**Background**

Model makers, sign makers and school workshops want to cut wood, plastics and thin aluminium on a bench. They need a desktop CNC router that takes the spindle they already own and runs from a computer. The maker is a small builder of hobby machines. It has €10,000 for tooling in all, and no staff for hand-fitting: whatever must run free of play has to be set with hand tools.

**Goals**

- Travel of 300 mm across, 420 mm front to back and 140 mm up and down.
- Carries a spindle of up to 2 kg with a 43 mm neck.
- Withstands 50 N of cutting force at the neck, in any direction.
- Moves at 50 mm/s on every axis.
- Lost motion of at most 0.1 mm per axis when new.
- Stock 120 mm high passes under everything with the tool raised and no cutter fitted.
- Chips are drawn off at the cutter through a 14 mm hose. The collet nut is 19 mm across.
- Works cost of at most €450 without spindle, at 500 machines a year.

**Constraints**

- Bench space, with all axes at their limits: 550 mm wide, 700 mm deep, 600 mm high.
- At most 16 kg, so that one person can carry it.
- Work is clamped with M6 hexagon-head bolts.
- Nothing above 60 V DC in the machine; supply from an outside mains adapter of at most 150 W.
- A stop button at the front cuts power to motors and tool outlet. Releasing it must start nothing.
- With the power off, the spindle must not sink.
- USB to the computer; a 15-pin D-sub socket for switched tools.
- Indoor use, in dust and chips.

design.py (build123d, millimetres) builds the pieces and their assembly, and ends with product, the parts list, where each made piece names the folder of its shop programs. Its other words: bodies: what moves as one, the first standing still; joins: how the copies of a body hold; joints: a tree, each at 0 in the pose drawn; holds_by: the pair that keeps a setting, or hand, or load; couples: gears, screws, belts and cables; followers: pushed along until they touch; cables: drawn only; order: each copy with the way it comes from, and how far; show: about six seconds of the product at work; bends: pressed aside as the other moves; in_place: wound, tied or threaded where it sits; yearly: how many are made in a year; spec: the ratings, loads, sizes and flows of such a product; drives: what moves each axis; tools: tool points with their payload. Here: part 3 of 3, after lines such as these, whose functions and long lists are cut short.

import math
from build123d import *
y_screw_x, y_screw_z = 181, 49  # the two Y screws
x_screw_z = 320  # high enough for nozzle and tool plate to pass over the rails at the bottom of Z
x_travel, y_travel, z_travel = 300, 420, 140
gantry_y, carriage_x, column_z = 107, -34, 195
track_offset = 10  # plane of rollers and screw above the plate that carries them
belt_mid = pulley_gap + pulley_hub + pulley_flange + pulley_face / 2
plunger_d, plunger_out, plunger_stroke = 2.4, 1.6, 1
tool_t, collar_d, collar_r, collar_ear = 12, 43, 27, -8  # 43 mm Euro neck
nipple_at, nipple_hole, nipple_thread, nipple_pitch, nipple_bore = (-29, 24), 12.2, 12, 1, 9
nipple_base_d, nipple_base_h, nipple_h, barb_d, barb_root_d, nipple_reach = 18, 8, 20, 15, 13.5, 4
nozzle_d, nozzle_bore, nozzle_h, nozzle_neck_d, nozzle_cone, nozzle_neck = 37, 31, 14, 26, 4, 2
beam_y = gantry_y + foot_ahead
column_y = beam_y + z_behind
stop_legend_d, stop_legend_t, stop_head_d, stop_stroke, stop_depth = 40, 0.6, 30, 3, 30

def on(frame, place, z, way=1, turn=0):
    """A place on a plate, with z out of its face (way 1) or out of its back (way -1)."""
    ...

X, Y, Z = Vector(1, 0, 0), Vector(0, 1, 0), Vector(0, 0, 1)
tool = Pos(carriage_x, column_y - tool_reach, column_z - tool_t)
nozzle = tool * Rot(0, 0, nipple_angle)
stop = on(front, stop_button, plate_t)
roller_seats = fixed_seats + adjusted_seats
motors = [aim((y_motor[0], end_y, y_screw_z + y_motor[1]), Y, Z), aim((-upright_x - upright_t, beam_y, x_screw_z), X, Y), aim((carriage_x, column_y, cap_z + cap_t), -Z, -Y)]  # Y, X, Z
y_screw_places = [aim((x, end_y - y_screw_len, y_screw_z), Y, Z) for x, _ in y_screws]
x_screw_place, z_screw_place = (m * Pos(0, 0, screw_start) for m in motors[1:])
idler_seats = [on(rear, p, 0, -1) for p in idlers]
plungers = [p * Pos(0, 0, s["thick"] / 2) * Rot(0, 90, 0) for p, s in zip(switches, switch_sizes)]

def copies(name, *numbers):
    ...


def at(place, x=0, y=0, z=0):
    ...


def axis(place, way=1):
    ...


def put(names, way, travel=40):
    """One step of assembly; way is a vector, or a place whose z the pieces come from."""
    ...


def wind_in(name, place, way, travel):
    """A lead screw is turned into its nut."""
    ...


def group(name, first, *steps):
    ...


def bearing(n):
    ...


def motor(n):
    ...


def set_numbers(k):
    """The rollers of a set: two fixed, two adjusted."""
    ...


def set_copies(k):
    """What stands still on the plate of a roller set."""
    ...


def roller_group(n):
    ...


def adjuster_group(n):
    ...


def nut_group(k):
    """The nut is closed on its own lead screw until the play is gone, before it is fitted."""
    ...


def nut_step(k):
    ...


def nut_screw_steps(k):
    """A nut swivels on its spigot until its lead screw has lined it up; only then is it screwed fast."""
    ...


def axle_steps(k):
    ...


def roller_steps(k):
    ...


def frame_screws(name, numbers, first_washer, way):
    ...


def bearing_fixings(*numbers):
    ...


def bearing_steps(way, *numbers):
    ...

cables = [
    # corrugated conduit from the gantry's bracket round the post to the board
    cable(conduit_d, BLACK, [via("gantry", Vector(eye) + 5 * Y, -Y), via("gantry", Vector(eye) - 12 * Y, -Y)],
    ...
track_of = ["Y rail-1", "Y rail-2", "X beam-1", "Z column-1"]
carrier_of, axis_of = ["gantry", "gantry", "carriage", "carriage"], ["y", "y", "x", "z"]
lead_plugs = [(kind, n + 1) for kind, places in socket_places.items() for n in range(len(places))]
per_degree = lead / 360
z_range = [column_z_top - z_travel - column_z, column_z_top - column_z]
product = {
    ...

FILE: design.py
    "bodies": {
        "base": ["Front plate-1"],
        "gantry": ["Left upright-1", "Right upright-1", "X beam-1", "Upright foil-1", "Cable bracket-1", "Bracket grommet-1", "Trip pin-1", "Motor case-2", "Motor stator-2", "Bearing outer-37",
                   *set_copies(0), *set_copies(1), *copies("Washer", 23, 24, 25, 26), *copies("Screw M5x25", 9, 10, 11, 12), *copies("X motor screw", 1, 2, 3, 4), *copies("Screw M3x6", 11, 12), *bearing_fixings(5, 6)],
        "carriage": ["Carriage plate-1", "Arm foil-1", "Front holder-1", "Rear holder-1", "Home switch-1", "Z switch-1", *set_copies(2), *set_copies(3),
                     *copies("Screw M2x12", 1, 2, 3, 4), *copies("Nut M2", 1, 2, 3, 4), *copies("Holder set screw", 1, 2)],
        "column": ["Z column-1", "Z motor plate-1", "Tool plate-1", "Hose nipple-1", "Suction nozzle-1", "Nozzle plug-1", "Clamp screw-1", "Motor case-3", "Motor stator-3", "Bearing outer-38",
                   *copies("Washer", 21, 22, 27, 28), *copies("Screw M5x20", 9, 10), *copies("Screw M5x25", 13, 14), *copies("Z motor screw", 1, 2, 3, 4), *bearing_fixings(7, 8), "Nozzle pin-1", "Conduit clip-1", "Screw M3x4-8"],
        "y motor": ["Motor rotor-1", "Pulley-3", "Pulley set screw-3"],
        **{f"y screw {n}": [f"Y screw-{n}", f"Pulley-{n}", f"Pulley set screw-{n}", *copies("Bearing inner", 32 + n, 34 + n), f"Distance ring-{8 + n}", *bearing_fixings(8 + n)] for n in (1, 2)},
        "x screw": ["X screw-1", "Coupling-1", "Motor rotor-2", "Bearing inner-37", *copies("Coupling set screw", 1, 2), *bearing_fixings(11)],
        "z screw": ["Z screw-1", "Coupling-2", "Motor rotor-3", "Bearing inner-38", *copies("Coupling set screw", 3, 4), *bearing_fixings(12)],
        **{f"idler {n}": [f"Idler wheel-{n}"] for n in (1, 2)},
        **{f"roller {n}": [f"Roller-{n}", *copies("Bearing outer", 2 * n - 1, 2 * n)] for n in range(1, 17)},
        "x plunger": ["Home switch plunger-1"], "y plunger": ["Home switch plunger-2"], "z plunger": ["Z switch plunger-1"],
        "stop button": ["Stop button-1"],
    },
    # The inner rings of all bearings are a push fit: clamped by the axle or end screws, and free to float at the front of the Y screws
    # The drives' set screws, bearing screws, axle screws, draw screws, the nuts' closing screws and the trip pin go in with medium thread locker
    # The hose nipple is only hand-tight, so that the nozzle comes off its dowel for a cutter change
    "joins": [
        *[[f"Bearing outer-{2 * n - j}", f"Roller-{n}", "press"] for n in range(1, 17) for j in (0, 1)],
        *[[f"Bearing outer-{n}", seat_, "press"] for n, seat_ in enumerate(["Front plate-1"] * 2 + ["Rear plate-1"] * 2 + ["Right upright-1", "Tool plate-1"], 33)],
        *[[f"Cover pin-{n}", "Front plate-1" if n < 3 else "Rear plate-1", "press"] for n in range(1, 5)],
        *[[name, "Tray-1", "press"] for name in copies("Standoff", 1, 2, 3, 4) + copies("Clinch nut", *range(1, 8))],  # they are clinched: the sheet flows into a groove in each
        *[[f"Foot-{n}", "Y rail-1" if n < 3 else "Y rail-2", "glue"] for n in range(1, 5)],
        *[[f"Grommet-{n}", "Belt cover-1", "snap"] for n in (1, 2, 3)], ["Partition grommet-1", "Partition-1", "snap"], ["Plate grommet-1", "Rear plate-1", "snap"],
        ["Conduit grommet-1", "Partition-1", "snap"], ["Conduit grommet-2", "Board cover-1", "snap"], ["Bracket grommet-1", "Cable bracket-1", "snap"],
        ["Left slot seal-1", "Rail cover-1", "snap"], ["Right slot seal-1", "Y rail-1", "snap"], ["Left slot seal-2", "Y rail-2", "snap"], ["Right slot seal-2", "Rail cover-2", "snap"],
        *[[f"{kind} socket-{n}", "Control board-1", "solder"] for kind, n in lead_plugs], *[[f"{kind} plug-{n}", f"{kind} socket-{n}", "snap"] for kind, n in lead_plugs],
        ["Tool socket-1", "Control board-1", "solder"], ["Upright foil-1", "Left upright-1", "glue"], ["Arm foil-1", "Carriage plate-1", "glue"],
        ["Front holder-1", "Carriage plate-1", "press"], ["Rear holder-1", "Carriage plate-1", "press"], ["Nozzle pin-1", "Tool plate-1", "press"], ["Blanking plug-1", "Front plate-1", "snap"],
    ],
    "joints": [
        {"name": "y", "type": "slide", "on": "base", "moves": "gantry", "at": [0, gantry_y, y_screw_z], "axis": [0, 1, 0], "range": [-y_travel / 2 - gantry_y, y_travel / 2 - gantry_y]},
        {"name": "x", "type": "slide", "on": "gantry", "moves": "carriage", "at": [carriage_x, beam_y, x_screw_z], "axis": [1, 0, 0], "range": [-x_travel / 2 - carriage_x, x_travel / 2 - carriage_x]},
        {"name": "z", "type": "slide", "on": "carriage", "moves": "column", "at": [carriage_x, column_y, x_screw_z], "axis": [0, 0, 1], "range": z_range},
        *[{"name": name, "type": "hinge", "on": parent, "moves": name, "at": at(place), "axis": axis(place)} for name, parent, place in [
            ("y motor", "base", motors[0]), ("y screw 1", "base", y_screw_places[0]), ("y screw 2", "base", y_screw_places[1]), ("x screw", "gantry", motors[1]), ("z screw", "column", motors[2]),
            *[(f"idler {n}", "base", idler_seats[n - 1] * Pos(0, 0, belt_mid)) for n in (1, 2)],
            *[(f"roller {n}", carrier_of[k], roller_seats[n - 1] * Pos(0, 0, track_offset)) for k in range(4) for n in set_numbers(k)]]],
        *[{"name": name, "type": "slide", "on": parent, "moves": name, "at": at(place), "axis": axis(place), "range": [0, plunger_stroke]}
          for name, parent, place in zip(("x plunger", "y plunger", "z plunger"), ("carriage", "base", "carriage"), plungers)],
        {"name": "stop button", "type": "slide", "on": "base", "moves": "stop button", "at": at(stop), "axis": axis(stop, -1), "range": [0, stop_stroke], "holds_by": ["Stop switch-1", "Stop button-1"]},
    ],
    "couples": [
        *[{"follows": f"y screw {n}", "drive": "y", "ratio": -1 / per_degree, "between": [f"Y screw-{n}", f"Lead nut-{n}"]} for n in (1, 2)],
        {"follows": "y motor", "drive": "y screw 1", "between": ["Pulley-3", "Pulley-1"], "belt": "Belt-1"},
        *[{"follows": f"idler {n}", "drive": "y motor", "between": [f"Idler wheel-{n}", "Pulley-3"], "belt": "Belt-1", "crossed": True} for n in (1, 2)],
        {"follows": "x screw", "drive": "x", "ratio": -1 / per_degree, "between": ["X screw-1", "Lead nut-3"]},
        {"follows": "z screw", "drive": "z", "ratio": -1 / per_degree, "between": ["Z screw-1", "Lead nut-4"]},
        *[{"follows": f"roller {n}", "drive": axis_of[k], "between": [f"Roller-{n}", track_of[k]], "friction": True} for k in range(4) for n in set_numbers(k)],
    ],
    "followers": [
        {"joint": "x plunger", "between": ["Home switch plunger-1", "Left upright-1"], "toward": -1},
        {"joint": "y plunger", "between": ["Home switch plunger-2", "Trip pin-1"], "toward": -1},
        {"joint": "z plunger", "between": ["Z switch plunger-1", "Tool plate-1"], "toward": -1},
    ],
    "bends": [[f"{side} slot seal-{n}", f"{upright} upright-1"] for side in ("Left", "Right") for n, upright in ((1, "Left"), (2, "Right"))] + [["Left slot seal-1", "Upright foil-1"]],
    # 0.16 N m running and 0.24 N m holding, on a 3 mm lead at 35% efficiency; the belt takes a tenth
    "drives": [
        {"joint": "y", "by": ["Motor case-1", "Motor rotor-1"], "rated": 105, "peak": 158, "speed": 50},
        {"joint": "x", "by": ["Motor case-2", "Motor rotor-2"], "rated": 117, "peak": 175, "speed": 50},
        {"joint": "z", "by": ["Motor case-3", "Motor rotor-3"], "rated": 117, "peak": 175, "speed": 50},
    ],
    "tools": [{"on": "Tool plate-1", "at": at(tool), "payload_kg": 2}],
    # Supply: 30 V 4 A from a plug-in adapter, through the barrel socket and a 4 A fuse.
    # Motor rail: 30 V, 3 A at most, for the drivers and the tool socket, through relay K1, whose coil the stop button's opening contact feeds (two cores of 0.5 mm2, Stop plug).
    # The stop also shuts the gates of the spindle, speed and coolant signals; after it is released, all stays off until the controller is told to arm the relay again.
    # Logic rail: 5 V 0.5 A from the converter on the board, for the controller module and the gates, and through K1 for the tool socket.
    # Y, X and Z motors: 1 A a phase (1.4 A at the peak) from drivers A2, A3 and A4 (DRV8825, 1.5 A without a heat sink), four cores of 0.14 mm2 each, Motor plugs 1, 2 and 3.
    # X, Y and Z home switches: opening contacts on the controller's inputs, two cores each, Switch plugs 1, 2 and 3.
    # There are no brakes, encoders or fans.
    "cables": cables,
    "order": [
        *[roller_group(n) for n in range(1, 17)],
        *[adjuster_group(n) for n in range(1, 9)],
        *[nut_group(k) for k in range(4)],
        group("carriage", "Carriage plate-1",
              put(["Home switch-1", "Home switch plunger-1"], -Y), put(["Z switch-1", "Z switch plunger-1"], -Y), put(copies("Screw M2x12", 1, 2, 3, 4), Y), put(copies("Nut M2", 1, 2, 3, 4), -Y),
              put("Arm foil-1", -Y), put("Front holder-1", -Y), put("Rear holder-1", Y), put(copies("Holder set screw", 1, 2), -X),
              nut_step(2), nut_step(3), *axle_steps(2), *axle_steps(3), *roller_steps(2), *roller_steps(3),
              wind_in("X screw-1", x_screw_place, X, 400), *nut_screw_steps(2)),  # with the screw held parallel to the fixed rollers
        group("tool plate", "Tool plate-1", put(bearing(38), -Z), *bearing_steps(-Z, 7, 8), put("Clamp screw-1", -Y), put("Nozzle pin-1", -Z),
              put("Suction nozzle-1", -Z), put("Nozzle plug-1", nozzle.x_axis.direction), put("Hose nipple-1", Z)),
        group("x motor", motor(2), put("Coupling-1", X), put("Coupling set screw-1", Y)),
        group("z motor", motor(3), put("Coupling-2", -Z), put("Coupling set screw-3", -Y)),
        group("z drive", "Z motor plate-1", put("@z motor", Z), put(copies("Z motor screw", 1, 2, 3, 4), -Z)),
        group("left upright", "Left upright-1", put("Upright foil-1", -X), nut_step(0), *axle_steps(0), *roller_steps(0), put("Cable bracket-1", -Z), put(copies("Screw M3x6", 11, 12), -X),
              put("Bracket grommet-1", -Y, 15), put("@x motor", -X), put(copies("X motor screw", 1, 2, 3, 4), X)),
        group("board", "Control board-1", put([f"{kind} socket-{n}" for kind, n in lead_plugs] + ["Tool socket-1"], Z, 15)),
        group("right upright", "Right upright-1", put(bearing(37), -X), *bearing_steps(-X, 5, 6), put("Trip pin-1", Y), nut_step(1), *axle_steps(1), *roller_steps(1)),
        group("slide", "@carriage", put("Z column-1", Z, 200), wind_in("Z screw-1", z_screw_place, Z, 260), put("@tool plate", -Z), *frame_screws("Screw M5x25", (13, 14), 27, -Z),
              *bearing_steps(-Z, 12), put("@z drive", Z), *frame_screws("Screw M5x20", (9, 10), 21, Z), put("Coupling set screw-4", -Y), *nut_screw_steps(3),
              put("Conduit clip-1", -X), put("Screw M3x4-8", -X)),
        group("gantry", "X beam-1", put("@slide", X, 400), put("@left upright", -X, 100), *frame_screws("Screw M5x25", (9, 10), 23, -X),
              put("@right upright", X), *frame_screws("Screw M5x25", (11, 12), 25, X), *bearing_steps(X, 11), put("Coupling set screw-2", Y)),
        group("front plate", "Front plate-1", put(bearing(33), Y), put(bearing(34), Y), put("Blanking plug-1", -Y),
              put("Stop legend ring-1", -Y), put(["Stop switch-1", "Stop button-1"], -Y, 60), put("Stop ring nut-1", Y)),
        group("tray", "Tray-1", put(copies("Standoff", 1, 2, 3, 4) + copies("Clinch nut", *range(1, 8)), -Z), put("Conduit post-1", Z), put("Screw M3x6-2", -Z),
              {"put": ["Cable duct-1"], "path": [[0, 15, 0], [0, 0, 60]]}, put(copies("Screw M3x4", 1, 2), Z)),
        group("partition", "Partition-1", put(["Partition grommet-1", "Conduit grommet-1"], -Y, 15)),
        group("board cover", "Board cover-1", put("Conduit grommet-2", -Y, 20)),
        group("rear plate", "Rear plate-1", put(bearing(35), -Y), put(bearing(36), -Y), *bearing_steps(-Y, 1, 2, 3, 4), put(motor(1), -Y), put(copies("Y motor screw", 1, 2, 3, 4), Y),
              put("Plate grommet-1", Y, 20)),
        group("y switch", "Switch angle-1", put(["Home switch-2", "Home switch plunger-2"], X), put(copies("Screw M2x10", 1, 2), X), put(copies("Nut M2", 5, 6), -X)),
        group("belt cover", "Belt cover-1", put(copies("Grommet", 1, 2, 3), Y, 15), put("@y switch", -Y), put(copies("Screw M3x6", 13, 14), Y), put(copies("Nut M3", 1, 2), -Y)),
        {"put": ["@front plate"]},
        put(copies("Y rail", 1, 2), Y), *frame_screws("Screw M5x20", (1, 2, 3, 4), 13, -Y),
        put("@tray", Y, 560), put(copies("Screw M3x5", 1, 2), Y), put("Screw M3x6-1", Y),
        put("@partition", Z, 90), put(copies("Screw M3x4", 3, 4, 5), Z),
        put("@gantry", Y, 260), *[wind_in(f"Y screw-{n}", place, Y, 560) for n, place in enumerate(y_screw_places, 1)],
        put("@rear plate", Y, 60), *frame_screws("Screw M5x20", (5, 6, 7, 8), 17, Y), put(copies("Screw M4x20", 3, 4), Y), put(copies("Screw M3x6", 3, 4), -Y),
        *nut_screw_steps(0), *nut_screw_steps(1), put(copies("Foot", 1, 2, 3, 4), -Z, 20),
        put(copies("Distance ring", 9, 10), Y), put(copies("Pulley", 1, 2, 3), Y), *bearing_steps(Y, 9, 10), put(copies("Pulley set screw", 1, 2, 3), Z, 12),
        {"put": ["Belt-1"], "in_place": "wound"},  # the closed belt is slipped over the pulleys slack, then drawn tight by the idlers and the motor in its slots
        put(copies("Idler spacer", 1, 2), Y), put(["Idler core-1", "Idler wheel-1"], Y), put(["Idler core-2", "Idler wheel-2"], Y), put(copies("Screw M5x20", 11, 12), Y),
        put(copies("Cover spacer", 1, 2, 3, 4), Y), put("@belt cover", Y), put(copies("Screw M3x6", 7, 8, 9, 10), Y),
        {"put": ["@board"], "path": [[0, -8, 0], [0, 0, 60]]}, put(copies("Screw M3x5", 3, 4, 5, 6), Z, 90),
        put([f"{kind} plug-{n}" for kind, n in lead_plugs], Z, 80), put("@board cover", Z, 60), put(copies("Screw M3x6", 5, 6), -Y), put(copies("Screw M3x4", 6, 7), Z),
        put("Rail cover-1", -X), put("Rail cover-2", X), put(copies("Cover pin", 1, 2), -Y), put(copies("Cover pin", 3, 4), Y),
        put(copies("Cover set screw", 1, 2), -Y), put(copies("Cover set screw", 3, 4), Y),
        *[{"put": copies(f"{side} slot seal", 1, 2), "path": [[0, 0, 5], [way * 20, 0, 0]]} for side, way in (("Left", -1), ("Right", 1))],
        put("Bed-1", -Y, 540), put("Bed stop-1", -Y), put(copies("Screw M4x20", 1, 2), -Y),
    ],
    "show": [
        {"move": {"z": 70}, "seconds": 0.6},
        {"move": {"x": -50, "y": -280}, "seconds": 1.5},
        {"move": {"z": -50}, "seconds": 0.7},
        {"move": {"x": 135}, "seconds": 1.1, "steady": True},
        {"move": {"y": -50}, "seconds": 1, "steady": True},
        {"move": {"x": -50}, "seconds": 1.1, "steady": True},
        {"move": {"y": -280}, "seconds": 1, "steady": True},
        {"move": {"z": 70}, "seconds": 0.6},
        {"move": {"x": 0, "y": 0, "z": 0}, "seconds": 1.2},
    ],
    "spec": {
        "grams": 14900, "volts": 30, "watts": 120,
        "loads": [{"on": "Tool plate-1", "newtons": 50, "way": [1, 0, 0], "at": at(tool)}],  # cutting force, estimated
        "flows": [{"of": "air", "in": at(nozzle, z=-nozzle_h - nozzle_cone), "out": at(on(tool, nipple_at, tool_t), z=nipple_h - 2), "bore": 6}],  # chip extraction
    },
}
